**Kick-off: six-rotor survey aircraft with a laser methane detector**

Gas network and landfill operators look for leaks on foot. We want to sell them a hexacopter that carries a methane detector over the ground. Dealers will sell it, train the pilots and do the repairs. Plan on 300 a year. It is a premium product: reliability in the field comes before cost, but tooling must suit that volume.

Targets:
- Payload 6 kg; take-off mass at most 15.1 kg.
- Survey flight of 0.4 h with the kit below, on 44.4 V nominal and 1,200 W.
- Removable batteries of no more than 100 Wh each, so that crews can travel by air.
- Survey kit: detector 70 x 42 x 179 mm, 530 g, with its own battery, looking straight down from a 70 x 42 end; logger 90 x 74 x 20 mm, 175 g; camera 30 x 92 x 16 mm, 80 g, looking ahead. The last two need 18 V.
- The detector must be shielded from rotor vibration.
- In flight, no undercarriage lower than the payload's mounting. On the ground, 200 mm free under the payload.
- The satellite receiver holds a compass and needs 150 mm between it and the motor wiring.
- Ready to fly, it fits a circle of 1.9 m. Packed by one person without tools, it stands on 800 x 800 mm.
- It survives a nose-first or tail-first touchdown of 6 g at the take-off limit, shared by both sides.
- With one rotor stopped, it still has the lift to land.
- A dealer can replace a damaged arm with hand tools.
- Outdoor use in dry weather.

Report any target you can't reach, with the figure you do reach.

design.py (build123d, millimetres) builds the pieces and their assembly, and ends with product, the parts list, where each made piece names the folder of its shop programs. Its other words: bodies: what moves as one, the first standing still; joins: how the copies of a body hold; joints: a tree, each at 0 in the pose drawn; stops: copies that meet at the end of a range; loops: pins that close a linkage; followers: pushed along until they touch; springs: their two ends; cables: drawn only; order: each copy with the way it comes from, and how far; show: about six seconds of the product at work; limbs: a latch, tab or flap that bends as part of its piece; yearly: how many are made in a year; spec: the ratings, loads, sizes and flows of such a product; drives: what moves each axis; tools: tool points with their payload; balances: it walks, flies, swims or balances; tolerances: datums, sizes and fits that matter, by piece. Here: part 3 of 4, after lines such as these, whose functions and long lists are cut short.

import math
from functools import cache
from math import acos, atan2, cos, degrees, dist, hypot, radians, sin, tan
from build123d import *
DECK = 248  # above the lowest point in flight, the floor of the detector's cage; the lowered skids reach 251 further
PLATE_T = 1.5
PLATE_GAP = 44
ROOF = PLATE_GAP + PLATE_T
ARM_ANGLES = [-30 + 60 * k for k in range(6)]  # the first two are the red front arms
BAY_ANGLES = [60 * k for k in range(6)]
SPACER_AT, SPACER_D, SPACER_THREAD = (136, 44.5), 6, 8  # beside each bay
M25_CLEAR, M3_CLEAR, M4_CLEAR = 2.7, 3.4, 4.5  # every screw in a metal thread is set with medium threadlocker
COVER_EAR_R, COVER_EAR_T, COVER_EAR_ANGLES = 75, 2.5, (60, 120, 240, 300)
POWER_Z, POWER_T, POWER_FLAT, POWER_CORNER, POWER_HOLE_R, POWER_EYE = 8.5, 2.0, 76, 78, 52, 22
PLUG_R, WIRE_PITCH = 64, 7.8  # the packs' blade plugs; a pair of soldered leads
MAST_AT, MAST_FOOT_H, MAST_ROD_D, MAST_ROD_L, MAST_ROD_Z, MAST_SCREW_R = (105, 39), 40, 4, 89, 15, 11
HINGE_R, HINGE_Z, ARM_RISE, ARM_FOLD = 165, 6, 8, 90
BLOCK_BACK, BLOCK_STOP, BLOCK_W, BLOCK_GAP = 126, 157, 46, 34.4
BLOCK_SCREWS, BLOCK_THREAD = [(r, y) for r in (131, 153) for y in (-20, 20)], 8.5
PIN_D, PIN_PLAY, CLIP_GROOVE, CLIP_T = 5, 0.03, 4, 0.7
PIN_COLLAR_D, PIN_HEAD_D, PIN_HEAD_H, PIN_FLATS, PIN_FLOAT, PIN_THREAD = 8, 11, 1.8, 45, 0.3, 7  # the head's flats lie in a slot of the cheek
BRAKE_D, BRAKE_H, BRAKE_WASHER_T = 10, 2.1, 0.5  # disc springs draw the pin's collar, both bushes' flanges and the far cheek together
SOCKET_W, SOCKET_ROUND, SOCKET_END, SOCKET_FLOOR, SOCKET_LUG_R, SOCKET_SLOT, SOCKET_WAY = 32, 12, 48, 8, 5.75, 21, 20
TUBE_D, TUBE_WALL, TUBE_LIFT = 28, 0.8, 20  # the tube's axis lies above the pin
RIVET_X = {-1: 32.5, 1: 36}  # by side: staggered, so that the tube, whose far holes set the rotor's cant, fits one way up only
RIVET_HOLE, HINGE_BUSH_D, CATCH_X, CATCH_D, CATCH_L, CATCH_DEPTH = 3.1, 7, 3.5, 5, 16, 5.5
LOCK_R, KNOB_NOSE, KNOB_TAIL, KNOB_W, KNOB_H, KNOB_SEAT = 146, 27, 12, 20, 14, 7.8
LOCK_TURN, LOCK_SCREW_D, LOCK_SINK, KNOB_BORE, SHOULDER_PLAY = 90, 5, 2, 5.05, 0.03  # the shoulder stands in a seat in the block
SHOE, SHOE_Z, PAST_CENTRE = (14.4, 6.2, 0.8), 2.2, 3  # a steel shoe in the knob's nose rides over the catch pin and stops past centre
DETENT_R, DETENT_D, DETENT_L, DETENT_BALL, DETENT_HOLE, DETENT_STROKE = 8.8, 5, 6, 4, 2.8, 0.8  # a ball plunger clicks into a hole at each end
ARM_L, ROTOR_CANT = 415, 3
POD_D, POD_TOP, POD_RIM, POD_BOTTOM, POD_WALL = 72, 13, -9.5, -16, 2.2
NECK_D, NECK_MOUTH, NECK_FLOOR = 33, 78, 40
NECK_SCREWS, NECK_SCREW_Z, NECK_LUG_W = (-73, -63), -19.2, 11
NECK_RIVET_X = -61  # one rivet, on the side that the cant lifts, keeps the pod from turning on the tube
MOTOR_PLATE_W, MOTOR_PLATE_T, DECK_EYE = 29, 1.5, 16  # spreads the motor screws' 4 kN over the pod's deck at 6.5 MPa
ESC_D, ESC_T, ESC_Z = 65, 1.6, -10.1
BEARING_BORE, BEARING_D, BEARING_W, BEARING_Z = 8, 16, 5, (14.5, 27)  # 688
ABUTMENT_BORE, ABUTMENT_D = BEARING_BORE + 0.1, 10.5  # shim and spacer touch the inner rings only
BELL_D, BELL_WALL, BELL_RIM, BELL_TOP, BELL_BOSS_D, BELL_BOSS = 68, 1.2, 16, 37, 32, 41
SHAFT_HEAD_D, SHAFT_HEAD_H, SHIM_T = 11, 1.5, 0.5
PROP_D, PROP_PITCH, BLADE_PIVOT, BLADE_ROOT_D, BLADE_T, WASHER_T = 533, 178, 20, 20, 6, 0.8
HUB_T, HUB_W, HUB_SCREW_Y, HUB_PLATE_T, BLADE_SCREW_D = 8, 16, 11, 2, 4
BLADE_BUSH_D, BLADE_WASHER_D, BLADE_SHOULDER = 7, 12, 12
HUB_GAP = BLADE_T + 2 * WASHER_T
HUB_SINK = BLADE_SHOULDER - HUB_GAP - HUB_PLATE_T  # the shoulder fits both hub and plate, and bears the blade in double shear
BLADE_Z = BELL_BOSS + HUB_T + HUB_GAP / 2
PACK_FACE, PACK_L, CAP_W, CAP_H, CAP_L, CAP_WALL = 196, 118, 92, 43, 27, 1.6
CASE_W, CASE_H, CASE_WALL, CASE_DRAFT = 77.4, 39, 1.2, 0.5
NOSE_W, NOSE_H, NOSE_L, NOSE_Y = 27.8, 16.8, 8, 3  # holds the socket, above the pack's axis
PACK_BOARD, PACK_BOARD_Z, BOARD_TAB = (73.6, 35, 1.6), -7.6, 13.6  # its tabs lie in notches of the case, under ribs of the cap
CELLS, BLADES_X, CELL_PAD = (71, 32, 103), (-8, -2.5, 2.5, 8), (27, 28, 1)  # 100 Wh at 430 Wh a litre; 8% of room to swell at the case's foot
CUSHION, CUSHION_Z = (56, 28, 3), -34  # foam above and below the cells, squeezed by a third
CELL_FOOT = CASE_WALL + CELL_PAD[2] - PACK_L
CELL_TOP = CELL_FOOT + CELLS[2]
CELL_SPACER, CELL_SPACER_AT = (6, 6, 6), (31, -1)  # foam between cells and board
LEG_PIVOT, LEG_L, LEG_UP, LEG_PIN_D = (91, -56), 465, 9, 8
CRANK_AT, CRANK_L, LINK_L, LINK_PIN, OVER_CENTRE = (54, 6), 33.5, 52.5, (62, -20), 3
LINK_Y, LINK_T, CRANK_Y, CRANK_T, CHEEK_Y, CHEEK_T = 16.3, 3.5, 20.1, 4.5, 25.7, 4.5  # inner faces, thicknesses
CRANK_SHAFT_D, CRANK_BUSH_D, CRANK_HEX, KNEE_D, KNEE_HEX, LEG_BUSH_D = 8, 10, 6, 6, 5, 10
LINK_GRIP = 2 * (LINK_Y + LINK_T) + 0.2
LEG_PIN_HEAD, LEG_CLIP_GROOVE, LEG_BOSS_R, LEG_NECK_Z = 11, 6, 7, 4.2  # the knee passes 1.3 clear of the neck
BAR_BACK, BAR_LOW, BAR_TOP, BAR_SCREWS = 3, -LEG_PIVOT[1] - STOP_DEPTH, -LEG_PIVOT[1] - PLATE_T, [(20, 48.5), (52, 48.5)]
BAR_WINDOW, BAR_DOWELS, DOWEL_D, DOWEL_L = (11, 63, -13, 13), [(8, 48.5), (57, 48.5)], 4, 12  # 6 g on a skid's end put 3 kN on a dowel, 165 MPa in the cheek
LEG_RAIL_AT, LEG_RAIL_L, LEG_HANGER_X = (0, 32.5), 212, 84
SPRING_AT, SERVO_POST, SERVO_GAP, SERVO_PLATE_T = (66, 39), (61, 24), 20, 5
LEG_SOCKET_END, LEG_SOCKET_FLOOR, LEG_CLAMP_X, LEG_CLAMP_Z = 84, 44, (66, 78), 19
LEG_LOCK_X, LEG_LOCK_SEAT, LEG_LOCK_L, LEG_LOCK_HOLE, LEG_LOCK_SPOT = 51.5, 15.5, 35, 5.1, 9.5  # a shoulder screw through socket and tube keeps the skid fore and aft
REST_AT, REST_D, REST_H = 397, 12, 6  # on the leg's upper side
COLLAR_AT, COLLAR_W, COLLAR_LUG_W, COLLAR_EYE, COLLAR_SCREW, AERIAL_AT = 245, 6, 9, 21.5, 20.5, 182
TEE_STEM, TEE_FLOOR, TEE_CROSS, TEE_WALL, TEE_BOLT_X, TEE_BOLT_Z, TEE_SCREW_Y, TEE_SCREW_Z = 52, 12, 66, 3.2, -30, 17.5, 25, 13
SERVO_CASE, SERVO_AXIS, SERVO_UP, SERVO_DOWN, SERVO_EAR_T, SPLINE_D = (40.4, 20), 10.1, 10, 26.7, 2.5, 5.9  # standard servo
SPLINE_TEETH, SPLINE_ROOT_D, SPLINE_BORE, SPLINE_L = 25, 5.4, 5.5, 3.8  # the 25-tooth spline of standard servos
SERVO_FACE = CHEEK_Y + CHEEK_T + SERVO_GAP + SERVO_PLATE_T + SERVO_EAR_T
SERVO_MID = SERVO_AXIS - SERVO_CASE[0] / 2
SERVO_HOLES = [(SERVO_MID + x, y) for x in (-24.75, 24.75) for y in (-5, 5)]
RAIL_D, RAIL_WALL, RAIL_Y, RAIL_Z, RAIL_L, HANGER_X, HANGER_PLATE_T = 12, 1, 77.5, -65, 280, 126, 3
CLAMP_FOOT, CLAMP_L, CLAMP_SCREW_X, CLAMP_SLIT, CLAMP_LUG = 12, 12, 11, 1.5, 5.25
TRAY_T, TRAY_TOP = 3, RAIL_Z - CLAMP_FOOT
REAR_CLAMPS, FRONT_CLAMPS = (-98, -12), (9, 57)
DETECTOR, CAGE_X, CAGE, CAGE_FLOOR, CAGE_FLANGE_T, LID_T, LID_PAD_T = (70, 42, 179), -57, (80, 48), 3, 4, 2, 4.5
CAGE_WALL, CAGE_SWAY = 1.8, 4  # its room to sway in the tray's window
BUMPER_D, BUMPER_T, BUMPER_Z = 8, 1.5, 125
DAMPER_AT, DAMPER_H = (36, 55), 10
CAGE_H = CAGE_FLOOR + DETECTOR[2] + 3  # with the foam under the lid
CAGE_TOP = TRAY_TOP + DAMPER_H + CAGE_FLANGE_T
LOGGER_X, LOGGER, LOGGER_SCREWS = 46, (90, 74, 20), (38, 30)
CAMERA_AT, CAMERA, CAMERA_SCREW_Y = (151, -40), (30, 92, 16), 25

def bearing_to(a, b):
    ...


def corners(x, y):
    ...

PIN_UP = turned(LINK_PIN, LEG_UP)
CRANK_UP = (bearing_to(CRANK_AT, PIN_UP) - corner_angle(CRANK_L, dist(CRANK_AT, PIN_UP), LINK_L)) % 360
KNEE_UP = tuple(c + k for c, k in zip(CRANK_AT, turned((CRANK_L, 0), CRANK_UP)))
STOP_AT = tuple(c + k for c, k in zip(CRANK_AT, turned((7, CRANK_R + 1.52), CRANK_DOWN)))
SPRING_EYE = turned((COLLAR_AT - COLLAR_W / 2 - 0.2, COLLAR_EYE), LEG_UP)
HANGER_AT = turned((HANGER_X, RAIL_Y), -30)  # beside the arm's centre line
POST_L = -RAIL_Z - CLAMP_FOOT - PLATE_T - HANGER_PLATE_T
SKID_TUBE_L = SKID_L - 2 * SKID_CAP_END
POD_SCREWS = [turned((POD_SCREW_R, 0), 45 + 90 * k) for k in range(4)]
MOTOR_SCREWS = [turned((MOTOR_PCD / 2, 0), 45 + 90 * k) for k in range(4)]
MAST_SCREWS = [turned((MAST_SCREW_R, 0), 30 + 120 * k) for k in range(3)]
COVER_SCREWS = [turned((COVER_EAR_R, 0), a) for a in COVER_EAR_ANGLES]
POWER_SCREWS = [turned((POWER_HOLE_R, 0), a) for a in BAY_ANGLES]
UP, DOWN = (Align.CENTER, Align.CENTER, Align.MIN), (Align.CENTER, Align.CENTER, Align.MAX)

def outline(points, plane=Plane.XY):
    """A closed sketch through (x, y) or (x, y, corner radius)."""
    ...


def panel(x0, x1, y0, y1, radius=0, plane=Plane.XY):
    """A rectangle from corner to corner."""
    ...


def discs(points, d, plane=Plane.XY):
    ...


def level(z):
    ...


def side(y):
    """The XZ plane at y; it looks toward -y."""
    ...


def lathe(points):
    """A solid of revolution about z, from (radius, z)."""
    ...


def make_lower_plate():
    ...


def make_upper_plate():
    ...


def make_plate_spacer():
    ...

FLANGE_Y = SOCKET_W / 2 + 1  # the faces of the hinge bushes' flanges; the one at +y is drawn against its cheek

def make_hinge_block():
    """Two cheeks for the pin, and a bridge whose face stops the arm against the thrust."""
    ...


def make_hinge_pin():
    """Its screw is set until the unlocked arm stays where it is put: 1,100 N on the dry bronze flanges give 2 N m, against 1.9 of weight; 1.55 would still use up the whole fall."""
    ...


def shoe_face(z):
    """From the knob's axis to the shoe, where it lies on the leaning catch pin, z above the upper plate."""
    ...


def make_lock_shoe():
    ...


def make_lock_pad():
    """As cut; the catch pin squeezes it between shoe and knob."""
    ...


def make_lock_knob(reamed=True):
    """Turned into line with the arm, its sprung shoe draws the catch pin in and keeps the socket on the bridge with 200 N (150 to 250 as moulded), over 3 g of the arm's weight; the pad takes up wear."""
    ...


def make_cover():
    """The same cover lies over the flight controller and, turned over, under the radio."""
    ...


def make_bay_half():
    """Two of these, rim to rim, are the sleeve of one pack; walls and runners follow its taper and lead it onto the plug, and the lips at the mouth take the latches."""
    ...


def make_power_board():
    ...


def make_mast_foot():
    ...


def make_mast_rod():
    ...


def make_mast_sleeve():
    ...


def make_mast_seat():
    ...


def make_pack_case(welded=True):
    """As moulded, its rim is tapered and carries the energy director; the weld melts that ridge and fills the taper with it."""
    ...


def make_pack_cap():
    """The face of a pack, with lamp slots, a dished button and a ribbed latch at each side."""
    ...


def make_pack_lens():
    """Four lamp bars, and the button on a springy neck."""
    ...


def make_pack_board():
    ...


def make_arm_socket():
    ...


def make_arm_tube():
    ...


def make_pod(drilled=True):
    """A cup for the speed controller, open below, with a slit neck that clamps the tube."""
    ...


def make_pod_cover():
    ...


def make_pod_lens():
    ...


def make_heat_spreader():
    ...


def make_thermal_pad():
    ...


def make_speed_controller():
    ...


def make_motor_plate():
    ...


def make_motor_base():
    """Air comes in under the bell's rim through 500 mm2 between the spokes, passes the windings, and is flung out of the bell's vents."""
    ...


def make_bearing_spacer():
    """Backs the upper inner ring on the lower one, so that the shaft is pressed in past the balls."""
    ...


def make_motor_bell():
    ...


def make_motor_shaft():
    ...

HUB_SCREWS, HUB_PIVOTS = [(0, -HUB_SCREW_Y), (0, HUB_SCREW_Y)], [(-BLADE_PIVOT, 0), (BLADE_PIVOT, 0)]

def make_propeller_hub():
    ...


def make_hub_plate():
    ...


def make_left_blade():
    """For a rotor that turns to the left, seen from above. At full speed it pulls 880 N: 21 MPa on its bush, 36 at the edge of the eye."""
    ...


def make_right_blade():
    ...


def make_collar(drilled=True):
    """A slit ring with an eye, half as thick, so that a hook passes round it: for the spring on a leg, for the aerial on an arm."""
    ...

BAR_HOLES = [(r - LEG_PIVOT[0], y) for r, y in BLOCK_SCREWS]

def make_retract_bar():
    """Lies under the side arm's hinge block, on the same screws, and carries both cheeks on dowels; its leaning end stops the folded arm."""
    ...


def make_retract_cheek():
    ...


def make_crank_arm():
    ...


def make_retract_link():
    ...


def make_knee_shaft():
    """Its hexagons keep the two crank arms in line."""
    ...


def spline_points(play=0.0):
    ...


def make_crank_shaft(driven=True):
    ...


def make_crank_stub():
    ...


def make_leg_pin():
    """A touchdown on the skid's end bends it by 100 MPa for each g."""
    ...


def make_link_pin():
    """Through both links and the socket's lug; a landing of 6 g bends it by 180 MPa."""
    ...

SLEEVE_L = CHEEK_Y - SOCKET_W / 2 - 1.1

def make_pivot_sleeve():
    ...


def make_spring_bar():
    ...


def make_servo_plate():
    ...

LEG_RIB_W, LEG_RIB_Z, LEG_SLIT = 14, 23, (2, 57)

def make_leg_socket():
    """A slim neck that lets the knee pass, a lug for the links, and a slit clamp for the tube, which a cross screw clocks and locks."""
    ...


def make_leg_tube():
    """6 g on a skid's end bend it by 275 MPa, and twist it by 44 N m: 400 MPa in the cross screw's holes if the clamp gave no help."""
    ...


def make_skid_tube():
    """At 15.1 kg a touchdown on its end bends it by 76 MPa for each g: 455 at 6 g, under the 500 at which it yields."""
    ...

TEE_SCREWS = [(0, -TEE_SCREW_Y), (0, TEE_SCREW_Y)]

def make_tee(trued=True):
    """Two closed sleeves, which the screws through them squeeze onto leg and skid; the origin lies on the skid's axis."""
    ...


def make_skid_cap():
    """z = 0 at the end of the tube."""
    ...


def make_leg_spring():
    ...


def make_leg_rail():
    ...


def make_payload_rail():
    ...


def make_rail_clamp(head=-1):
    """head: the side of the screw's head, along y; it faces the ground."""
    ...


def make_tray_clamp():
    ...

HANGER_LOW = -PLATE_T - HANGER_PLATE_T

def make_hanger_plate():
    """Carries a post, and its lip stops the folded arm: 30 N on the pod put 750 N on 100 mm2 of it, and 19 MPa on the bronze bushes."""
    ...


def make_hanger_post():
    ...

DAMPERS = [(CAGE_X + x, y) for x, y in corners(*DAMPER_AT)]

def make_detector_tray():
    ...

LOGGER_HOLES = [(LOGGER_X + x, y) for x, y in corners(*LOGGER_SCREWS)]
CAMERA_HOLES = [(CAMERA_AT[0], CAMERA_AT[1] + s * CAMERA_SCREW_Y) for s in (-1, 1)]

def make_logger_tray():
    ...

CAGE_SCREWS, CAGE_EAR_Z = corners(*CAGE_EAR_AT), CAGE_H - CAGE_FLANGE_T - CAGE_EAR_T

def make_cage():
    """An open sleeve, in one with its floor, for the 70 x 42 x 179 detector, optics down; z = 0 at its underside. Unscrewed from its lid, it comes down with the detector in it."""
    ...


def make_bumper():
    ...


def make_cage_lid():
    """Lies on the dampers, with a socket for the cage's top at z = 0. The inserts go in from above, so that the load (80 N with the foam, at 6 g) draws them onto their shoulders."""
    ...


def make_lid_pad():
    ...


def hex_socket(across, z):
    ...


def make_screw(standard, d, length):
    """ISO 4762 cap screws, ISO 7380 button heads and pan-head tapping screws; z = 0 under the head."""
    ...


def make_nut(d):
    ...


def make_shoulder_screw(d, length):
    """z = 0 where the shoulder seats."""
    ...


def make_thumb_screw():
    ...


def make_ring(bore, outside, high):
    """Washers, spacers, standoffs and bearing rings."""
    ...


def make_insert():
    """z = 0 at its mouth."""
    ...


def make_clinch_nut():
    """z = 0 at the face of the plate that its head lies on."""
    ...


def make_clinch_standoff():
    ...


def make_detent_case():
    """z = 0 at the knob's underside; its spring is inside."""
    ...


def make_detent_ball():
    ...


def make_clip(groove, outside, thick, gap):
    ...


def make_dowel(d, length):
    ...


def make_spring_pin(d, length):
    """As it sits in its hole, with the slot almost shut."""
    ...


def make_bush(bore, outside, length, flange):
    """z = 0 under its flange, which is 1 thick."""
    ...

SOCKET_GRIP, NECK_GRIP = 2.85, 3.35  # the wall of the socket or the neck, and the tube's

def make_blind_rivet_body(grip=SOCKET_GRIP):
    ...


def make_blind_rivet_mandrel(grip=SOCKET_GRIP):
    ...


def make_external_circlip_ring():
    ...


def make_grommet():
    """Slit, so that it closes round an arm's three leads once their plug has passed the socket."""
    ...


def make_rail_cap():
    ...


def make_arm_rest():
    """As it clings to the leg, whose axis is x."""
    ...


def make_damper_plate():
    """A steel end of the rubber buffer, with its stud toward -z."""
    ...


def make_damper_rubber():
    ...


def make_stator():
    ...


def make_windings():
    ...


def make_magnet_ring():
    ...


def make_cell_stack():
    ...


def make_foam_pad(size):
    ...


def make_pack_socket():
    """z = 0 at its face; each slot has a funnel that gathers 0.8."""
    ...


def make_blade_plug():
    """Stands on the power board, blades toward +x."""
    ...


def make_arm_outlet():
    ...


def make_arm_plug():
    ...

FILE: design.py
def make_box_unit(length, width, height, holes=(), ports=0):
    """A cased unit that stands on z = 0, with tapped holes in that face and sockets in its ends."""
    with BuildPart() as unit:
        extrude(panel(-length / 2, length / 2, -width / 2, width / 2, 3), height)
        chamfer(unit.edges().group_by(Axis.Z)[-1], 1)
        if holes:
            extrude(discs(holes, 3), 7, mode=Mode.SUBTRACT)
        with Locations((0, 0, height / 2)):
            with GridLocations(length, 12, 2, max(ports, 1)):
                Box(2, 8, 4.5, mode=Mode.SUBTRACT)
    return unit.part


def make_logger():
    """With the seam and four screws of its lid, and an aerial socket at each end."""
    length, width, height = LOGGER
    with BuildPart() as logger:
        add(make_box_unit(length, width, height, corners(*LOGGER_SCREWS), 3))
        with BuildSketch(level(height - 3)):
            Rectangle(length + 1, width + 1)
            RectangleRounded(length - 0.8, width - 0.8, 2.6, mode=Mode.SUBTRACT)
        extrude(amount=0.4, mode=Mode.SUBTRACT)
        screws = corners(length / 2 - 5, width / 2 - 5)
        extrude(discs(screws, 5, level(height)), -1.6, mode=Mode.SUBTRACT)
        for x, y in screws:
            extrude(discs([(x, y)], 4.2, level(height - 1.6)), 1.4)
            extrude(hex_socket(1.5, height).moved(Pos(x, y, 0)), -1.2, mode=Mode.SUBTRACT)
        for s in (-1, 1):
            extrude(discs([(s * 26, height / 2)], 6.3, Plane.YZ.offset(s * length / 2)), s * 7)
            extrude(discs([(s * 26, height / 2)], 4.5, Plane.YZ.offset(s * (length / 2 + 7))), -s * 2, mode=Mode.SUBTRACT)
    return logger.part


def make_camera():
    length, width, height = CAMERA
    with BuildPart() as camera:
        add(make_box_unit(length, width, height, [(0, s * CAMERA_SCREW_Y) for s in (-1, 1)]))
        with Locations((-length / 2, 8, height / 2)):
            with GridLocations(1, 6, 1, 5):
                Box(22, 1.6, height - 5)  # cooling fins
        extrude(discs([(-22, height / 2)], 12, Plane.YZ.offset(length / 2)), 4)
        extrude(discs([(-22, height / 2)], 9, Plane.YZ.offset(length / 2 + 4)), -1, mode=Mode.SUBTRACT)
    return camera.part


def make_receiver():
    return lathe([(0, 0), (27, 0), (27, 6, 3), (18, 11, 12), (0, 11)])


def make_aerial():
    """z = 0 at the face that lies on the collar; it hangs toward -y."""
    with BuildPart() as aerial:
        extrude(outline([(-4, 4, 3.5), (-4, -22), (-3.5, -96, 3), (4.5, -96, 3), (6, -22), (4, 4, 3.5)]), 5, dir=(0, 0, 1))
        Hole(M25_CLEAR / 2)
    return aerial.part


def make_servo_case():
    with BuildPart() as case:
        with Locations((SERVO_MID, 0, -4)):
            Box(*SERVO_CASE, SERVO_DOWN - 4, align=DOWN)
        fillet(case.edges().filter_by(Axis.Z), 1)
    return case.part


def make_servo_head():
    with BuildPart() as head:
        with Locations((SERVO_MID, 0, -4)):
            Box(*SERVO_CASE, SERVO_UP + 4, align=UP)
        fillet(head.edges().filter_by(Axis.Z), 1)
        extrude(panel(SERVO_MID - 27.25, SERVO_MID + 27.25, -10, 10, 1.6), SERVO_EAR_T)
        extrude(discs(SERVO_HOLES, M3_CLEAR), SERVO_EAR_T, mode=Mode.SUBTRACT)
        extrude(discs([(0, 0)], 13, level(SERVO_UP)), 1.6)
        extrude(discs([(0, 0)], SPLINE_D + 0.1, level(SERVO_UP + 1.6)), -8, mode=Mode.SUBTRACT)
    return head.part

def make_servo_output():
    with BuildPart() as output:
        extrude(discs([(0, 0)], SPLINE_D, level(SERVO_UP + 1.6)), -7.9)
        extrude(outline(spline_points(), level(SERVO_UP + 1.6)), SPLINE_L, dir=(0, 0, 1))
    return output.part


DISPLAY, BEAM_WINDOW, DETECTOR_KEYS, FRONT_SHELL = (-19, 27, 9, 60), (-19, 29, -13.5, 13.5), [(0, 99), (-19, 84)], 6


def make_detector(front=False):
    """The back of its case, or the front; z = 0 at the optical face."""
    x, y = DETECTOR[0] / 2, DETECTOR[1] / 2
    with BuildPart() as case:
        extrude(panel(-x, x, -y, y, 6), DETECTOR[2])
        extrude(panel(*DISPLAY, 2, side(-y)), -1.5, mode=Mode.SUBTRACT)
        extrude(discs(DETECTOR_KEYS, 11, side(-y)), -1.5, mode=Mode.SUBTRACT)
        extrude(discs(DETECTOR_KEYS, 13, side(1.5 - y)), 1.5 - FRONT_SHELL, mode=Mode.SUBTRACT)
        extrude(panel(*BEAM_WINDOW, 3), 3, mode=Mode.SUBTRACT)
        split(bisect_by=side(FRONT_SHELL - y), keep=Keep.TOP if front else Keep.BOTTOM)
    return case.part


def make_detector_display():
    with BuildPart() as display:
        extrude(panel(*DISPLAY, 2, side(-DETECTOR[1] / 2)), -1.5)
    return display.part


def make_detector_key():
    with BuildPart() as key:
        extrude(discs([(0, 0)], 11, side(-0.3 - DETECTOR[1] / 2)), -1.8)
        extrude(discs([(0, 0)], 13, side(1.5 - DETECTOR[1] / 2)), 1.5 - FRONT_SHELL)  # its foot, shut in the case
    return key.part


def make_detector_optics():
    """The collecting lens, and the ports of the measuring laser and the pointer."""
    with BuildPart() as optics:
        extrude(panel(*BEAM_WINDOW, 3), 3)
        revolve(outline([(0, 0), (12.5, 0), (12.5, 2), (6, 0.7, 20), (0, 0.5)], Plane.XZ).moved(Pos(10, 0, 0)), Axis((10, 0, 0), (0, 0, 1)), mode=Mode.SUBTRACT)
        extrude(discs([(-12, -5), (-12, 5)], 6), 1.5, mode=Mode.SUBTRACT)
    return optics.part


# ---------------------------------------------------------------- where things stand
HUB = Pos(0, 0, DECK)
FLIP, ALONG_X, TO_PLUS_Y, TO_MINUS_Y = Rot(180, 0, 0), Rot(0, 90, 0), Rot(-90, 0, 0), Rot(90, 0, 0)  # each turns a piece's z that way
UPRIGHT = TO_MINUS_Y  # stands a flat piece in the XZ plane
SPINS = [1, -1] * 3  # 1: to the left, seen from above
STATIONS = [HUB * Rot(0, 0, a) for a in ARM_ANGLES]
BAYS = [HUB * Rot(0, 0, a) for a in BAY_ANGLES]
PACKS = [bay * Pos(PACK_FACE, 0, PLATE_GAP / 2) * Plane.YZ.location for bay in BAYS]
LOCKS = [station * Pos(LOCK_R, 0, ROOF) for station in STATIONS]
SHOES = [lock * Rot(0, 0, -PAST_CENTRE) * Pos(shoe_face(SHOE_Z), 0, SHOE_Z) * Rot(0, -ARM_RISE, 0) * Plane.YZ.location for lock in LOCKS]
DETENTS = [lock * Pos(DETENT_R, 0, 0) for lock in LOCKS]
BALL_Z = math.sqrt(DETENT_BALL**2 - DETENT_HOLE**2) / 2
ARMS = [station * Pos(HINGE_R, 0, HINGE_Z) * Rot(0, -ARM_RISE, 0) for station in STATIONS]
PODS = [arm * Pos(ARM_L, 0, TUBE_LIFT) * Rot(spin * ROTOR_CANT, 0, 0) for arm, spin in zip(ARMS, SPINS)]
PROPS = [pod * Rot(0, 0, 90) for pod in PODS]
BLADES = [[prop * Rot(0, 0, a) * Pos(BLADE_PIVOT, 0, BLADE_Z) for a in (0, 180)] for prop in PROPS]
SIDE_ARMS, HANGER_ARMS = (2, 5), (0, 1, 3, 4)
AERIALS = [ARMS[k] * Pos(AERIAL_AT, 0, TUBE_LIFT) * Plane.YZ.location for k in SIDE_ARMS]
SIDES = [STATIONS[k] * Pos(LEG_PIVOT[0], 0, LEG_PIVOT[1]) for k in SIDE_ARMS]
REARS = (1, -1)  # the side of each retract on which its servo lies
LEGS = [place * Rot(0, -LEG_UP, 0) for place in SIDES]
TEES = [leg * Pos(LEG_L, 0, 0) for leg in LEGS]
LEG_COLLARS = [leg * Pos(COLLAR_AT, 0, 0) * Rot(0, -90, 0) for leg in LEGS]
MAST = HUB * Pos(*MAST_AT, ROOF)
MAST_TOP = MAST_ROD_Z + 2 * MAST_ROD_L
COVERS = [HUB * Pos(0, 0, ROOF), HUB * Pos(0, 0, -PLATE_T) * Rot(0, 180, 0)]
CAGE_AT = HUB * Pos(CAGE_X, 0, CAGE_TOP - CAGE_H)
BUMPERS = [CAGE_AT * Rot(Z=a) * Pos(0, CAGE[1] / 2 - CAGE_WALL, BUMPER_Z) * TO_MINUS_Y for a in (0, 180)]
DETECTOR_AT = CAGE_AT * Pos(0, 0, CAGE_FLOOR)
LOGGER_AT = HUB * Pos(LOGGER_X, 0, TRAY_TOP - TRAY_T) * FLIP
CAMERA_PLACE = HUB * Pos(*CAMERA_AT, TRAY_TOP - TRAY_T) * FLIP
BOTH = (-1, 1)


def across(place, at, y):
    """At (x, z) of a place and y to its side, with z pointing away from the middle."""
    return place * Pos(at[0], y, at[1]) * (TO_PLUS_Y if y > 0 else TO_MINUS_Y)


def lever(place, at, y, angle):
    """A flat piece that stands at (x, z), y to the side, at an angle above level; its upper face looks outward."""
    return place * Pos(at[0], y, at[1]) * Rot(0, -angle, 0) * (TO_PLUS_Y if y > 0 else TO_MINUS_Y)


def clamp_at(x, y, z, foot):
    """A rail clamp whose foot points up (1) or down (-1), with its lugs toward the middle."""
    inward = -1 if y > 0 else 1
    return HUB * Plane(origin=(x, y, z), x_dir=(0, inward, 0), z_dir=(inward * foot, 0, 0)).location


SERVOS = [across(place, CRANK_AT, rear * SERVO_FACE) * FLIP for place, rear in zip(SIDES, REARS)]
SPRINGS = [place * Pos(SPRING_AT[0], 0, SPRING_AT[1]) * Rot(0, 90 - bearing_to(SPRING_AT, SPRING_EYE), 0) * Pos(0, 0, 2) for place in SIDES]
HANGERS = [(STATIONS[k] * Pos(HANGER_AT[0], s * HANGER_AT[1], 0)).position for k, s in zip(HANGER_ARMS, (-1, 1, -1, 1))]
LEG_RAIL_Y, LEG_RAIL_Z = LEG_PIVOT[0] + LEG_RAIL_AT[0], LEG_PIVOT[1] + LEG_RAIL_AT[1]
LEG_HANGERS = corners(LEG_HANGER_X, LEG_RAIL_Y)
TRAY_CLAMPS = [(x, s * RAIL_Y) for x in REAR_CLAMPS + FRONT_CLAMPS for s in BOTH]
CLAMPS = [clamp_at(p.X, p.Y, RAIL_Z, 1) for p in HANGERS] + [clamp_at(x, y, LEG_RAIL_Z, 1) for x, y in LEG_HANGERS]
LOW_CLAMPS = [clamp_at(x, y, RAIL_Z, -1) for x, y in TRAY_CLAMPS]
RAIL_ENDS = [HUB * Pos(s * length / 2, t * y, z) * Rot(0, s * 90, 0) for length, y, z in ((RAIL_L, RAIL_Y, RAIL_Z), (LEG_RAIL_L, LEG_RAIL_Y, LEG_RAIL_Z)) for s in BOTH for t in BOTH]

if __name__ == "__main__":
    cover, spacer, block, bay_half, knob = make_cover(), make_plate_spacer(), make_hinge_block(), make_bay_half(), make_lock_knob()
    case, cap, lens, pack_board, cells, socket, plug = make_pack_case(), make_pack_cap(), make_pack_lens(), make_pack_board(), make_cell_stack(), make_pack_socket(), make_blade_plug()
    arm_socket, arm_tube, hinge_pin, pod, pod_cover, pod_lens = make_arm_socket(), make_arm_tube(), make_hinge_pin(), make_pod(), make_pod_cover(), make_pod_lens()
    spreader, pad, controller, base, bell, shaft = make_heat_spreader(), make_thermal_pad(), make_speed_controller(), make_motor_base(), make_motor_bell(), make_motor_shaft()
    stator, windings, magnets, hub, hub_plate = make_stator(), make_windings(), make_magnet_ring(), make_propeller_hub(), make_hub_plate()
    left_blade, right_blade, collar, aerial, rod = make_left_blade(), make_right_blade(), make_collar(), make_aerial(), make_mast_rod()
    bar, cheek, crank, link, knee, leg_socket = make_retract_bar(), make_retract_cheek(), make_crank_arm(), make_retract_link(), make_knee_shaft(), make_leg_socket()
    crank_shaft, crank_stub, leg_pin, sleeve, spring_bar, servo_plate = make_crank_shaft(), make_crank_stub(), make_leg_pin(), make_pivot_sleeve(), make_spring_bar(), make_servo_plate()
    leg_tube, skid, tee, skid_cap, spring, thumb_screw = make_leg_tube(), make_skid_tube(), make_tee(), make_skid_cap(), make_leg_spring(), make_thumb_screw()
    servo_case, servo_head, servo_output = make_servo_case(), make_servo_head(), make_servo_output()
    leg_rail, rail, clamp, rail_cap, post, hanger_plate = make_leg_rail(), make_payload_rail(), make_rail_clamp(), make_rail_cap(), make_hanger_post(), make_hanger_plate()
    damper_plate, damper_rubber, rivet, mandrel = make_damper_plate(), make_damper_rubber(), make_blind_rivet_body(), make_blind_rivet_mandrel()
    inner_ring, outer_ring, bearing_spacer = make_ring(BEARING_BORE, 10.6, BEARING_W), make_ring(11, BEARING_D, BEARING_W), make_bearing_spacer()
    pin_clip, shaft_clip, shim = make_clip(CLIP_GROOVE, 9, CLIP_T, 3.3), make_external_circlip_ring(), make_ring(ABUTMENT_BORE, ABUTMENT_D, SHIM_T)
    wave_washer, blade_spring = make_ring(5.3, 10, 0.7), make_ring(4.3, BLADE_WASHER_D, WASHER_T)  # wave washers are flat rings of their fitted height
    blade_washer, blade_bush, standoff = make_ring(4.3, BLADE_WASHER_D, WASHER_T), make_ring(BLADE_SCREW_D, BLADE_BUSH_D + 0.08, BLADE_T), make_clinch_standoff()
    servo_spacer, rail_spacer, clinch_bush = make_ring(3.2, 6, SERVO_GAP), make_ring(4.3, 8, 10), make_clinch_nut()
    hinge_bush, leg_bush, crank_bush = make_bush(PIN_D, HINGE_BUSH_D, 5, 11), make_bush(LEG_PIN_D, LEG_BUSH_D, 10, 13), make_bush(CRANK_SHAFT_D, CRANK_BUSH_D, 5.5, 15)
    catch_pin, stop_pin, outlet, arm_plug, grommet = make_dowel(CATCH_D, CATCH_L), make_spring_pin(3, 10), make_arm_outlet(), make_arm_plug(), make_grommet()
    neck_rivet, neck_mandrel, cell_pad, cushion = make_blind_rivet_body(NECK_GRIP), make_blind_rivet_mandrel(NECK_GRIP), make_foam_pad(CELL_PAD), make_foam_pad(CUSHION)
    detent_case, detent_ball, cell_spacer, motor_plate = make_detent_case(), make_detent_ball(), make_foam_pad(CELL_SPACER), make_motor_plate()
    link_pin, leg_clip, tray_clamp = make_link_pin(), make_clip(LEG_CLIP_GROOVE, 12.3, CLIP_T, 5.2), make_tray_clamp()
    shoe, lock_pad, brake, brake_washer = make_lock_shoe(), make_lock_pad(), make_ring(5.2, BRAKE_D, BRAKE_H), make_ring(3.2, 7, BRAKE_WASHER_T)  # the disc springs likewise
    dowel, arm_rest, insert = make_dowel(DOWEL_D, DOWEL_L), make_arm_rest(), make_insert()
    button3, button4, cap3 = (lambda length: make_screw("ISO7380", 3, length)), (lambda length: make_screw("ISO7380", 4, length)), (lambda length: make_screw("ISO4762", 3, length))
    cheek_out = CHEEK_Y + CHEEK_T
    assembly = Compound(children=[
        HUB * Pos(0, 0, -PLATE_T) * make_lower_plate(),  # Lower plate-1
        HUB * Pos(0, 0, PLATE_GAP) * make_upper_plate(),  # Upper plate-1
        *[bay * Pos(SPACER_AT[0], s * SPACER_AT[1], 0) * spacer for bay in BAYS for s in BOTH],  # Plate spacer
        *[bay * Pos(SPACER_AT[0], s * SPACER_AT[1], -PLATE_T) * FLIP * button3(6) for bay in BAYS for s in BOTH],  # Lower spacer screw
        *[bay * Pos(SPACER_AT[0], s * SPACER_AT[1], ROOF) * button3(6) for bay in BAYS for s in BOTH],  # Upper spacer screw
        *[station * block for station in STATIONS],  # Hinge block
        *[station * Pos(*p, ROOF) * button3(8) for station in STATIONS for p in BLOCK_SCREWS],  # Block screw
        *[across(station, (HINGE_R, HINGE_Z), -FLANGE_Y) * Rot(0, 0, -PIN_FLATS) * hinge_pin for station in STATIONS],  # Hinge pin
        *[across(station, (HINGE_R, HINGE_Z), BLOCK_W / 2) * brake for station in STATIONS],  # Hinge spring
        *[across(station, (HINGE_R, HINGE_Z), BLOCK_W / 2 + BRAKE_H) * brake_washer for station in STATIONS],  # Hinge washer
        *[across(station, (HINGE_R, HINGE_Z), BLOCK_W / 2 + BRAKE_H + BRAKE_WASHER_T) * button3(6) for station in STATIONS],  # Hinge screw
        *[lock * knob for lock in LOCKS],  # Lock knob
        *[place * shoe for place in SHOES],  # Lock shoe
        *[place * Pos(0, 0, SHOE[2]) * lock_pad for place in SHOES],  # Lock pad
        *[place * detent_case for place in DETENTS],  # Detent case
        *[place * Pos(0, 0, BALL_Z) * detent_ball for place in DETENTS],  # Detent ball
        *[lock * Pos(0, 0, KNOB_SEAT) * wave_washer for lock in LOCKS],  # Wave washer
        *[lock * Pos(0, 0, -PLATE_T - LOCK_SINK) * make_shoulder_screw(LOCK_SCREW_D, 12) for lock in LOCKS],  # Lock screw
        *[bay * turn * bay_half for turn in (Pos(), Pos(0, 0, PLATE_GAP) * FLIP) for bay in BAYS],  # Bay half
        *[HUB * Pos(*p, -PLATE_T) * standoff for p in POWER_SCREWS],  # Standoff
        HUB * Pos(0, 0, POWER_Z) * make_power_board(),  # Power board-1
        *[HUB * Pos(*p, POWER_Z + POWER_T) * button3(6) for p in POWER_SCREWS],  # Board screw
        *[bay * Pos(PLUG_R, 0, POWER_Z + POWER_T) * plug for bay in BAYS],  # Blade plug
        *[station * Pos(0, 0, POWER_Z + POWER_T) * outlet for station in STATIONS],  # Arm outlet
        *[station * Pos(0, 0, POWER_Z + POWER_T) * arm_plug for station in STATIONS],  # Arm plug
        *[pack * case for pack in PACKS],  # Pack case
        *[pack * cap for pack in PACKS],  # Pack cap
        *[pack * lens for pack in PACKS],  # Pack lens
        *[pack * Pos(0, 0, PACK_BOARD_Z) * pack_board for pack in PACKS],  # Pack board
        *[pack * Pos(0, 0, CELL_FOOT) * cells for pack in PACKS],  # Cell stack
        *[pack * Pos(0, 0, CASE_WALL - PACK_L) * cell_pad for pack in PACKS],  # Cell pad
        *[across(pack, (0, CUSHION_Z), s * CELLS[1] / 2) * cushion for pack in PACKS for s in BOTH],  # Cell cushion
        *[pack * Pos(s * CELL_SPACER_AT[0], CELL_SPACER_AT[1], CELL_TOP) * cell_spacer for pack in PACKS for s in BOTH],  # Cell spacer
        *[pack * Pos(0, 0, -PACK_L - NOSE_L) * socket for pack in PACKS],  # Pack socket
        HUB * Pos(0, 14, ROOF) * make_box_unit(64, 42, 19, ports=3),  # Flight controller-1
        HUB * Pos(0, -30, ROOF) * make_box_unit(51, 40, 13, ports=3),  # Power module-1
        COVERS[1] * make_box_unit(68, 48, 21, ports=3),  # Radio-1
        *[place * cover for place in COVERS],  # Cover
        *[place * Pos(*p, COVER_EAR_T) * button3(6) for place in COVERS for p in COVER_SCREWS],  # Cover screw
        *[place * Pos(*p, -PLATE_T) * clinch_bush for place, points in ((COVERS[1], COVER_SCREWS), (COVERS[0], COVER_SCREWS), (MAST, MAST_SCREWS)) for p in points],  # Clinch bush
        MAST * make_mast_foot(),  # Mast foot-1
        *[MAST * Pos(*p, 2.5) * button3(6) for p in MAST_SCREWS],  # Mast screw
        *[MAST * Pos(0, 0, MAST_ROD_Z + k * MAST_ROD_L) * rod for k in (0, 1)],  # Mast rod
        MAST * Pos(0, 0, MAST_ROD_Z + MAST_ROD_L) * make_mast_sleeve(),  # Mast sleeve-1
        MAST * Pos(0, 0, MAST_TOP) * make_mast_seat(),  # Mast seat-1
        MAST * Pos(0, 0, MAST_TOP + 3) * make_receiver(),  # Satellite receiver-1
        *[arm * arm_socket for arm in ARMS],  # Arm socket
        *[across(arm, (0, 0), s * SOCKET_W / 2) * hinge_bush for arm in ARMS for s in BOTH],  # Hinge bush
        *[arm * Pos(CATCH_X, 0, TUBE_LIFT + SOCKET_W / 2 - CATCH_DEPTH) * catch_pin for arm in ARMS],  # Catch pin
        *[arm * Pos(SOCKET_FLOOR - 7, 0, TUBE_LIFT - 1) * ALONG_X * grommet for arm in ARMS],  # Cable grommet
        *[arm * Pos(SOCKET_FLOOR, 0, TUBE_LIFT) * ALONG_X * arm_tube for arm in ARMS],  # Arm tube
        *[across(arm, (RIVET_X[s], TUBE_LIFT), s * SOCKET_W / 2) * rivet for arm in ARMS for s in BOTH],  # Rivet
        *[across(arm, (RIVET_X[s], TUBE_LIFT), s * SOCKET_W / 2) * mandrel for arm in ARMS for s in BOTH],  # Rivet mandrel
        *[across(place, (NECK_RIVET_X, 0), spin * NECK_D / 2) * neck_rivet for place, spin in zip(PODS, SPINS)],  # Neck rivet
        *[across(place, (NECK_RIVET_X, 0), spin * NECK_D / 2) * neck_mandrel for place, spin in zip(PODS, SPINS)],  # Neck mandrel
        *[place * pod for place in PODS[:2]],  # Front pod
        *[place * pod for place in PODS[2:]],  # Pod
        *[place * pod_cover for place in PODS[:2]],  # Front pod cover
        *[place * pod_cover for place in PODS[2:]],  # Pod cover
        *[place * spreader for place in PODS[:2]],  # Front heat spreader
        *[place * spreader for place in PODS[2:]],  # Heat spreader
        *[place * Rot(0, 0, a) * pod_lens for place in PODS for a in (0, 180)],  # Pod lens
        *[across(place, (x, NECK_SCREW_Z), -NECK_LUG_W / 2 - 0.05) * make_screw("ISO4762", 2.5, 14) for place in PODS for x in NECK_SCREWS],  # Neck screw
        *[across(place, (x, NECK_SCREW_Z), NECK_LUG_W / 2 + 0.05) * make_nut(2.5) for place in PODS for x in NECK_SCREWS],  # Neck nut
        *[place * Pos(0, 0, ESC_Z) * controller for place in PODS],  # Speed controller
        *[place * Pos(0, 0, ESC_Z) * pad for place in PODS],  # Thermal pad
        *[place * Pos(*p, ESC_Z - 1.8) * FLIP * make_screw("TAPPING", 2.2, 9.5) for place in PODS for p in POD_SCREWS],  # Pod screw
        *[place * base for place in PODS],  # Motor base
        *[place * Pos(0, 0, POD_TOP - 2.5 - MOTOR_PLATE_T) * motor_plate for place in PODS],  # Motor plate
        *[place * Pos(*p, POD_TOP - 2.5 - MOTOR_PLATE_T) * FLIP * button3(10) for place in PODS for p in MOTOR_SCREWS],  # Motor screw
        *[place * stator for place in PODS],  # Stator
        *[place * windings for place in PODS],  # Windings
        *[place * Pos(0, 0, z) * outer_ring for place in PODS for z in BEARING_Z],  # Bearing outer ring
        *[place * Pos(0, 0, z) * inner_ring for place in PODS for z in BEARING_Z],  # Bearing inner ring
        *[place * Pos(0, 0, BEARING_Z[0] + BEARING_W) * bearing_spacer for place in PODS],  # Bearing spacer
        *[place * bell for place in PODS],  # Motor bell
        *[place * magnets for place in PODS],  # Magnet ring
        *[place * shaft for place in PODS],  # Motor shaft
        *[place * Pos(0, 0, BEARING_Z[0] - SHIM_T) * shim for place in PODS],  # Shaft shim
        *[place * Pos(0, 0, BEARING_Z[0] - SHIM_T - 0.85) * shaft_clip for place in PODS],  # Shaft circlip
        *[prop * Pos(0, 0, BELL_BOSS) * hub for prop in PROPS],  # Propeller hub
        *[prop * Pos(0, 0, BLADE_Z + HUB_GAP / 2) * hub_plate for prop in PROPS],  # Hub plate
        *[prop * Pos(*p, BLADE_Z + HUB_GAP / 2 + HUB_PLATE_T) * cap3(25) for prop in PROPS for p in HUB_SCREWS],  # Hub screw
        *[place * left_blade for pair in BLADES[0::2] for place in pair],  # Left blade
        *[place * right_blade for pair in BLADES[1::2] for place in pair],  # Right blade
        *[place * Pos(0, 0, -BLADE_T / 2) * blade_bush for pair in BLADES for place in pair],  # Blade bush
        *[place * Pos(0, 0, -HUB_GAP / 2) * blade_spring for pair in BLADES for place in pair],  # Blade spring
        *[place * Pos(0, 0, BLADE_T / 2) * blade_washer for pair in BLADES for place in pair],  # Blade washer
        *[place * Pos(0, 0, -HUB_GAP / 2 - HUB_SINK) * make_shoulder_screw(BLADE_SCREW_D, BLADE_SHOULDER) for pair in BLADES for place in pair],  # Blade screw
        *[place * collar for place in AERIALS + LEG_COLLARS],  # Collar
        *[across(place, (-COLLAR_SCREW, 0), -COLLAR_LUG_W / 2) * make_screw("ISO4762", 2.5, 12) for place in AERIALS + LEG_COLLARS],  # Collar screw
        *[across(place, (-COLLAR_SCREW, 0), COLLAR_LUG_W / 2) * make_nut(2.5) for place in AERIALS + LEG_COLLARS],  # Collar nut
        *[place * Pos(COLLAR_EYE, 0, COLLAR_W / 2) * aerial for place in AERIALS],  # Aerial
        *[place * Pos(COLLAR_EYE, 0, COLLAR_W / 2 + 5) * make_screw("ISO4762", 2.5, 12) for place in AERIALS],  # Aerial screw
        *[place * Pos(COLLAR_EYE, 0, 0) * FLIP * Rot(0, 0, 30) * make_nut(2.5) for place in AERIALS],  # Aerial nut
        *[place * bar for place in SIDES],  # Retract bar
        *[place * Pos(*p, BAR_LOW) * FLIP * button3(18) for place in SIDES for p in BAR_HOLES],  # Bar screw
        *[across(place, p, s * cheek_out) * FLIP * dowel for place in SIDES for s in BOTH for p in BAR_DOWELS],  # Cheek dowel
        *[place * Pos(0, s * (CHEEK_Y + CHEEK_T / 2), 0) * UPRIGHT * cheek for place in SIDES for s in BOTH],  # Retract cheek
        *[across(place, p, -rear * cheek_out) * button3(12) for place, rear in zip(SIDES, REARS) for p in BAR_SCREWS],  # Cheek screw
        *[across(place, CRANK_AT, s * CHEEK_Y) * FLIP * crank_bush for place in SIDES for s in BOTH],  # Crank bush
        *[across(place, STOP_AT, s * cheek_out) * FLIP * stop_pin for place in SIDES for s in BOTH],  # Stop pin
        *[place * Pos(SPRING_AT[0], 0, SPRING_AT[1]) * UPRIGHT * spring_bar for place in SIDES],  # Spring bar
        *[across(place, (0, 0), -rear * cheek_out) * leg_pin for place, rear in zip(SIDES, REARS)],  # Leg pin
        *[across(place, (0, 0), rear * (cheek_out + 0.15)) * leg_clip for place, rear in zip(SIDES, REARS)],  # Leg clip
        *[across(place, (0, 0), s * (CHEEK_Y - SLEEVE_L)) * sleeve for place in SIDES for s in BOTH],  # Pivot sleeve
        *[across(place, p, rear * cheek_out) * servo_spacer for place, rear in zip(SIDES, REARS) for p in [*BAR_SCREWS, SERVO_POST]],  # Servo spacer
        *[place * Pos(0, rear * (cheek_out + SERVO_GAP + SERVO_PLATE_T / 2), 0) * UPRIGHT * servo_plate for place, rear in zip(SIDES, REARS)],  # Servo plate
        *[across(place, p, rear * (SERVO_FACE - SERVO_EAR_T)) * cap3(35) for place, rear in zip(SIDES, REARS) for p in BAR_SCREWS],  # Long servo plate screw
        *[across(place, SERVO_POST, rear * (SERVO_FACE - SERVO_EAR_T)) * cap3(30) for place, rear in zip(SIDES, REARS)],  # Servo plate screw
        *[servo * servo_case for servo in SERVOS],  # Servo case
        *[servo * servo_head for servo in SERVOS],  # Servo gear head
        *[lever(place, CRANK_AT, rear * SERVO_FACE, CRANK_UP) * FLIP * servo_output for place, rear in zip(SIDES, REARS)],  # Servo output
        *[servo * Pos(*p, 0) * FLIP * button3(6) for servo in SERVOS for p in SERVO_HOLES],  # Servo screw
        *[lever(place, CRANK_AT, s * (CRANK_Y + CRANK_T / 2), CRANK_UP) * crank for place in SIDES for s in BOTH],  # Crank arm
        *[lever(place, CRANK_AT, rear * CRANK_Y, CRANK_UP) * crank_shaft for place, rear in zip(SIDES, REARS)],  # Crank shaft
        *[lever(place, CRANK_AT, -rear * CRANK_Y, CRANK_UP) * crank_stub for place, rear in zip(SIDES, REARS)],  # Crank stub
        *[lever(place, KNEE_UP, 0, CRANK_UP) * knee for place in SIDES],  # Knee shaft
        *[lever(place, KNEE_UP, s * (LINK_Y + LINK_T / 2), bearing_to(KNEE_UP, PIN_UP)) * link for place in SIDES for s in BOTH],  # Retract link
        *[leg * leg_socket for leg in LEGS],  # Leg socket
        *[across(leg, (0, 0), s * SOCKET_W / 2) * leg_bush for leg in LEGS for s in BOTH],  # Leg bush
        *[across(leg, LINK_PIN, -LINK_GRIP / 2) * link_pin for leg in LEGS],  # Link pin

        *[across(leg, LINK_PIN, LINK_GRIP / 2 + 0.15) * pin_clip for leg in LEGS],  # Link clip
        *[across(leg, (x, LEG_CLAMP_Z), 1 - LEG_RIB_W / 2) * cap3(12) for leg in LEGS for x in LEG_CLAMP_X],  # Leg clamp screw
        *[leg * Pos(LEG_SOCKET_FLOOR, 0, 0) * ALONG_X * leg_tube for leg in LEGS],  # Leg tube
        *[leg * Pos(LEG_LOCK_X, 0, LEG_LOCK_SEAT) * FLIP * make_shoulder_screw(LOCK_SCREW_D, LEG_LOCK_L) for leg in LEGS],  # Leg lock screw
        *[leg * Pos(REST_AT, 0, 0) * arm_rest for leg in LEGS],  # Arm rest
        *[place * tee for place in TEES],  # Tee
        *[place * Pos(*p, TEE_SCREW_Z) * button3(30) for place in TEES for p in TEE_SCREWS],  # Tee screw
        *[place * Pos(*p, -TEE_SCREW_Z) * FLIP * make_nut(3) for place in TEES for p in TEE_SCREWS],  # Tee nut
        *[place * Pos(TEE_BOLT_X, 0, TEE_BOLT_Z) * thumb_screw for place in TEES],  # Thumb screw
        *[place * Pos(TEE_BOLT_X, 0, -TEE_BOLT_Z) * FLIP * make_nut(5) for place in TEES],  # Thumb screw nut
        *[place * Pos(0, SKID_TUBE_L / 2, 0) * TO_MINUS_Y * skid for place in TEES],  # Skid tube
        *[across(place, (0, 0), s * SKID_TUBE_L / 2) * skid_cap for place in TEES for s in BOTH],  # Skid cap
        *[place * spring for place in SPRINGS],  # Leg spring
        *[HUB * Pos(-LEG_RAIL_L / 2, s * LEG_RAIL_Y, LEG_RAIL_Z) * ALONG_X * leg_rail for s in BOTH],  # Leg rail
        *[HUB * Pos(*p, LEG_RAIL_Z + CLAMP_FOOT) * rail_spacer for p in LEG_HANGERS],  # Rail spacer
        *[HUB * Pos(*p, 0) * button4(16) for p in LEG_HANGERS],  # Rail spacer screw
        *[STATIONS[k] * hanger_plate for k in HANGER_ARMS],  # Hanger plate
        *[STATIONS[k] * Pos(*p, HANGER_LOW) * FLIP * button3(10) for k in HANGER_ARMS for p in BLOCK_SCREWS],  # Hanger plate screw
        *[Pos(p) * Pos(0, 0, HANGER_LOW) * post for p in HANGERS],  # Hanger post
        *[Pos(p) * button4(12) for p in HANGERS],  # Post screw
        *[place * clamp for place in CLAMPS],  # Rail clamp
        *[place * tray_clamp for place in LOW_CLAMPS],  # Tray clamp
        *[across(place, (CLAMP_SCREW_X, 0), head * CLAMP_LUG) * cap3(10) for head, places in ((-1, CLAMPS), (1, LOW_CLAMPS)) for place in places],  # Clamp screw
        *[HUB * Pos(-RAIL_L / 2, s * RAIL_Y, RAIL_Z) * ALONG_X * rail for s in BOTH],  # Payload rail
        *[place * rail_cap for place in RAIL_ENDS],  # Rail cap
        HUB * Pos(0, 0, TRAY_TOP) * make_detector_tray(),  # Detector tray-1
        HUB * Pos(0, 0, TRAY_TOP) * make_logger_tray(),  # Logger tray-1
        *[HUB * Pos(*p, TRAY_TOP - TRAY_T) * FLIP * button4(8) for p in TRAY_CLAMPS],  # Tray screw
        *[HUB * Pos(*p, TRAY_TOP) * turn * damper_plate for p in DAMPERS for turn in (Pos(), Pos(0, 0, DAMPER_H) * FLIP)],  # Damper plate
        *[HUB * Pos(*p, TRAY_TOP) * damper_rubber for p in DAMPERS],  # Damper rubber
        *[HUB * Pos(*p, 0) * turn * make_nut(4) for turn in (Pos(0, 0, TRAY_TOP - TRAY_T) * FLIP, Pos(0, 0, CAGE_TOP + LID_T)) for p in DAMPERS],  # Damper nut
        CAGE_AT * make_cage(),  # Cage-1
        *[CAGE_AT * Pos(*p, CAGE_EAR_Z) * FLIP * cap3(10) for p in CAGE_SCREWS],  # Cage screw
        *[CAGE_AT * Pos(*p, CAGE_H + LID_T) * insert for p in CAGE_SCREWS],  # Lid insert
        *[place * make_bumper() for place in BUMPERS],  # Bumper
        CAGE_AT * Pos(0, 0, CAGE_H) * make_cage_lid(),  # Cage lid-1
        CAGE_AT * Pos(0, 0, CAGE_H) * make_lid_pad(),  # Lid pad-1
        DETECTOR_AT * make_detector(),  # Methane detector-1
        DETECTOR_AT * make_detector_display(),  # Detector display-1
        DETECTOR_AT * make_detector(front=True),  # Detector front-1
        *[DETECTOR_AT * Pos(x, 0, z) * make_detector_key() for x, z in DETECTOR_KEYS],  # Detector key
        DETECTOR_AT * make_detector_optics(),  # Detector optics-1
        LOGGER_AT * make_logger(),  # Logger-1
        CAMERA_PLACE * make_camera(),  # Camera-1
        *[HUB * Pos(*p, TRAY_TOP) * button3(8) for p in LOGGER_HOLES + CAMERA_HOLES],  # Unit screw
    ])


# ---------------------------------------------------------------- the product
def made(name, material, finish, **more):
    return {"folder": name.lower().replace(" ", "_"), "material": material, "finish": finish, **more}


def thread(male, d, start, end):
    return {"male": male, "d": d, "pitch": {3: 0.5, 4: 0.7, 5: 0.8}[d], "from": list(start), "to": list(end)}


def unit(name, material, finish, grams, **more):
    return {"bought": name, "material": material, "finish": finish, "grams": grams, **more}


AL, HARD_AL, NYLON, STEEL, SHELL = "aluminium 6061-T6", "aluminium 7075-T6", "PA6-GF30", "stainless steel 303", "PC-ABS V0"
ANODISED, CARBON, BLACK, GREY, RED = "#26272a anodised aluminium", "#2b2b2d anodised aluminium", "#232426 plastic", "#3a3b3e plastic", "#c8282d plastic"
MOTOR = "frameless outrunner motor kit 6010, 130 KV, 24 slots, 28 poles, 44 V 800 W"
SERVO = "hobby servo standard 65 g, digital, 270 deg, 3.2 N m, 7.4 V"
SENSOR = "laser methane detector 1653 nm, 1 to 50000 ppm m, IP54, with its own battery"
RIVET = "blind rivet 3 x 6, dome, aluminium, grip 1.5 to 3.5"
LONG_RIVET = "black dome-head blind rivet 3 x 8, for 3 to 5 of grip"
BUFFER = "silicone gel buffer mount 10 x 10 M4, two studs 10 mm, 3 N/mm"  # four carry 0.7 kg at 20 Hz, under half the rotors' 47
OUTLET = "keyed latching connector pair, 2 poles of 30 A and 2 for signals, right-angled for boards"
PLUNGER = "press-in spring plunger 5 x 6, stainless, ball 4, stroke 0.8, 12 to 20 N"
MADE = [
    (AL, CARBON, ["Lower plate", "Upper plate", "Arm tube", "Leg rail", "Payload rail"]),
    (AL, ANODISED, ["Plate spacer", "Hinge block", "Mast foot", "Mast sleeve", "Mast seat", "Heat spreader", "Motor base", "Motor bell", "Propeller hub", "Hub plate", "Retract bar",
                    "Retract cheek", "Leg socket", "Servo plate", "Pivot sleeve", "Hanger plate", "Hanger post", "Motor plate", "Bearing spacer"]),
    (HARD_AL, ANODISED, ["Arm socket", "Crank arm", "Retract link"]),
    (HARD_AL, CARBON, ["Mast rod", "Leg tube", "Skid tube"]),
    ("aluminium 6063-T6", ANODISED, ["Rail clamp", "Tray clamp"]),
    (STEEL, "stainless steel", ["Hinge pin", "Link pin", "Motor shaft", "Knee shaft", "Crank shaft", "Crank stub", "Spring bar"]),
    (NYLON, BLACK, ["Bay half", "Pod", "Pod cover", "Left blade", "Right blade", "Collar", "Tee"]),
    ("PA12", BLACK, ["Cage", "Cage lid"]),
    ("stainless spring steel 301", "stainless steel", ["Lock shoe"]),
    ("rubber NBR", "black rubber", ["Lock pad"]),
    ("alloy steel 42CrMo4", "zinc steel", ["Leg pin"]),
    (NYLON, RED, ["Lock knob"]),
    (SHELL, GREY, ["Pack case", "Pack cap", "Cover"]),
    ("PC", "white plastic", ["Pod lens"]),
    ("PC", "#b8bcc2 plastic", ["Pack lens"]),
    ("FR4", "green plastic", ["Power board", "Pack board", "Speed controller"]),
    ("silicone", "grey rubber", ["Thermal pad"]),
    ("rubber EPDM", "black rubber", ["Skid cap"]),
    ("stainless steel 304", "stainless steel", ["Leg spring"]),
    ("phenolic laminate", "#a98432 plastic", ["Detector tray"]),
    ("phenolic laminate", BLACK, ["Logger tray"]),
    ("foam", "black foam", ["Lid pad"]),
]
STANDARD = {
    "ISO7380 M3x6": ["Mast screw", "Cover screw", "Lower spacer screw", "Upper spacer screw", "Board screw", "Servo screw", "Hinge screw"],
    "ISO7380 M3x8": ["Block screw", "Unit screw"], "ISO7380 M3x10": ["Hanger plate screw", "Motor screw"], "ISO7380 M3x12": ["Cheek screw"], "ISO7380 M3x18": ["Bar screw"], "ISO7380 M3x30": ["Tee screw"],
    "ISO7380 M4x8": ["Tray screw"], "ISO7380 M4x12": ["Post screw"], "ISO7380 M4x16": ["Rail spacer screw"],
    "ISO4762 M2.5x12": ["Collar screw", "Aerial screw"], "ISO4762 M2.5x14": ["Neck screw"], "ISO4762 M3x10": ["Clamp screw", "Cage screw"], "ISO4762 M3x12": ["Leg clamp screw"], "ISO4762 M3x25": ["Hub screw"],
    "ISO4762 M3x30": ["Servo plate screw"], "ISO4762 M3x35": ["Long servo plate screw"], "TAPPING 2.2x9.5": ["Pod screw"],
    "ISO4032 M2.5": ["Neck nut", "Collar nut", "Aerial nut"], "ISO4032 M3": ["Tee nut"], "ISO4032 M4": ["Damper nut"], "ISO4032 M5": ["Thumb screw nut"],
    "DIN6799 4": ["Link clip"], "DIN6799 6": ["Leg clip"], "ISO7089 M3": ["Hinge washer"], "INSERT M3x4": ["Lid insert"],
    "BEARING 688": ["Bearing inner ring", "Bearing outer ring"],
}
PIECES = {name: made(name, material, finish) for material, finish, names in MADE for name in names}
PIECES |= {"Front pod": made("Pod", NYLON, RED), "Front pod cover": made("Pod cover", NYLON, RED), "Front heat spreader": made("Heat spreader", AL, "#a01c24 anodised aluminium")}
PIECES["Pack case"]["set"] = True  # its rim is formed by the weld
PIECES["Hanger post"]["threads"] = [thread(True, 4, (0, 0, -POST_L - 1.2), (0, 0, -POST_L - 5.5))]
PIECES["Rail clamp"]["threads"] = PIECES["Tray clamp"]["threads"] = [thread(False, 4, (0, CLAMP_FOOT, 0), (0, RAIL_D / 2, 0))]
PIECES |= {name: {"bought": standard} for standard, names in STANDARD.items() for name in names}
for name in ("Lower spacer screw", "Upper spacer screw", "Block screw", "Hanger plate screw", "Bar screw", "Clamp screw", "Neck screw", "Neck nut", "Hub screw", "Pod screw", "Cover screw", "Cage screw"):
    PIECES[name]["finish"] = "blackened steel"
PIECES |= {
    "Lock screw": unit("shoulder screw 5 x 12, M4, 12.9, with locking patch", "alloy steel 12.9", "blackened steel", 4.3, threads=[thread(True, 4, (0, 0, -2), (0, 0, -8))]),
    "Leg lock screw": unit("shoulder screw 5 x 35, M4, 12.9, with locking patch", "alloy steel 12.9", "blackened steel", 7.8, threads=[thread(True, 4, (0, 0, -2), (0, 0, -8))]),
    "Blade screw": unit("shoulder screw 4 x 12, M3, 12.9, with locking patch", "alloy steel 12.9", "blackened steel", 2.3, threads=[thread(True, 3, (0, 0, -1.5), (0, 0, -7))]),
    "Standoff": unit("self-clinching standoff M3 x 10, headed and knurled, for a hole of 4.2", "zinc steel", "zinc steel", 0.7, threads=[thread(False, 3, (0, 0, PLATE_T + POWER_Z), (0, 0, -0.6))]),
    "Clinch bush": unit("self-clinching nut M3, headed and knurled, for a hole of 4.2 in 1.5 sheet", "zinc steel", "zinc steel", 0.35, threads=[thread(False, 3, (0, 0, PLATE_T - 0.1), (0, 0, -1.5))]),
    "Detent case": unit(PLUNGER, "stainless steel", "stainless steel", 0.4),
    "Detent ball": unit(PLUNGER, "hardened stainless steel", "stainless steel", 0.26),
    "Blade bush": unit("knurled press-in brass bush 4 x 7 x 6", "brass", "brass", 1.3),
    "Thumb screw": unit("knurled thumb screw M5 x 45, shank of stainless A2-70, with collar 7.6, aluminium head 16 x 9.5", "stainless steel with an aluminium head", "#c8282d anodised aluminium", 9, threads=[thread(True, 5, (0, 0, 0), (0, 0, -45))]),
    "Wave washer": unit("light wave spring washer 5.3 x 10 x 0.15, free height 1.4, 30 N at 0.7", "spring steel", "blackened spring steel", 0.07, flexible=True),
    "Catch pin": unit("hardened dowel pin ISO 8734 5 x 16", "hardened steel", "steel", 2.4),
    "Cheek dowel": unit("hardened dowel pin ISO 8734 4 x 12", "hardened steel", "steel", 1.2),
    "Hinge spring": unit("disc springs DIN 2093 A, 10 x 5.2 x 0.5, four nested, free height 2.25, 1100 N at 2.1", "spring steel", "blackened spring steel", 0.9),
    "Stop pin": unit("slotted spring pin ISO 8752 3 x 10, free diameter 3.4", "spring steel", "blackened spring steel", 0.33),
    "Blade spring": unit("wave spring washer 4.3 x 12 x 0.25, free height 1.4, 45 N at 0.8", "stainless spring steel", "stainless steel", 0.2, flexible=True),
    "Blade washer": unit("ptfe washer M4, 4.3 x 12 x 0.8", "ptfe", "white plastic", 0.17),
    "Hinge bush": unit("flanged plain bush 5 x 7 x 5, flange 11, solid bronze, run dry", "phosphor bronze", "bronze", 1.3),
    "Leg bush": unit("flanged plain bush 8 x 10 x 10, flange 13, plastic", "filled pa6 with solid lubricant", "dark grey plastic", 0.48),
    "Crank bush": unit("flanged plain bush 8 x 10 x 5.5, flange 15, plastic", "filled pa6 with solid lubricant", "dark grey plastic", 0.37),
    "Rivet": unit(RIVET, "aluminium AlMg3.5", "aluminium", 0.13, set=True),
    "Rivet mandrel": unit(RIVET, "mild steel", "zinc steel", 0.17),
    "Neck rivet": unit(LONG_RIVET, "aluminium AlMg3.5", "#26272a anodised aluminium", 0.13, set=True),
    "Neck mandrel": unit(LONG_RIVET, "mild steel", "zinc steel", 0.17),
    "Shaft circlip": unit("shaft circlip DIN 471 8 x 0.8, groove 7.6 x 0.9", "spring steel", "blackened spring steel", 0.235, flexible=True),
    "Shaft shim": unit("shim washer 8 x 10.5 x 0.5", "brass", "brass", 0.15),
    "Servo spacer": unit("aluminium round spacer M3 x 20, plain, outside 6", "aluminium", ANODISED, 1.1),
    "Rail spacer": unit("aluminium round spacer M4 x 10, plain, outside 8", "aluminium", ANODISED, 1),
    "Cable grommet": unit("slit cable grommet 8 x 20 x 6, for a bore of 20", "rubber", "black rubber", 1.8),
    "Rail cap": unit("round tube end cap 12, soft PVC", "rubber", "black rubber", 1),
    "Damper plate": unit(BUFFER, "zinc steel", "zinc steel", 1.5, threads=[thread(True, 4, (0, 0, 0), (0, 0, -10))]),
    "Bumper": unit("self-adhesive bumper 8 x 1.5", "rubber", "black rubber", 0.1),
    "Arm rest": unit("self-adhesive bumper 12 x 6", "rubber", "black rubber", 1),
    "Damper rubber": unit(BUFFER, "silicone", "black rubber", 0.7),
    "Stator": unit(MOTOR, "electrical steel", "dark grey steel", 80),
    "Windings": unit(MOTOR, "copper", "copper", 42),
    "Magnet ring": unit(MOTOR, "steel with neodymium magnets", "nickel", 36),
    "Servo case": unit(SERVO, "aluminium", "#8f5d58 anodised aluminium", 36),
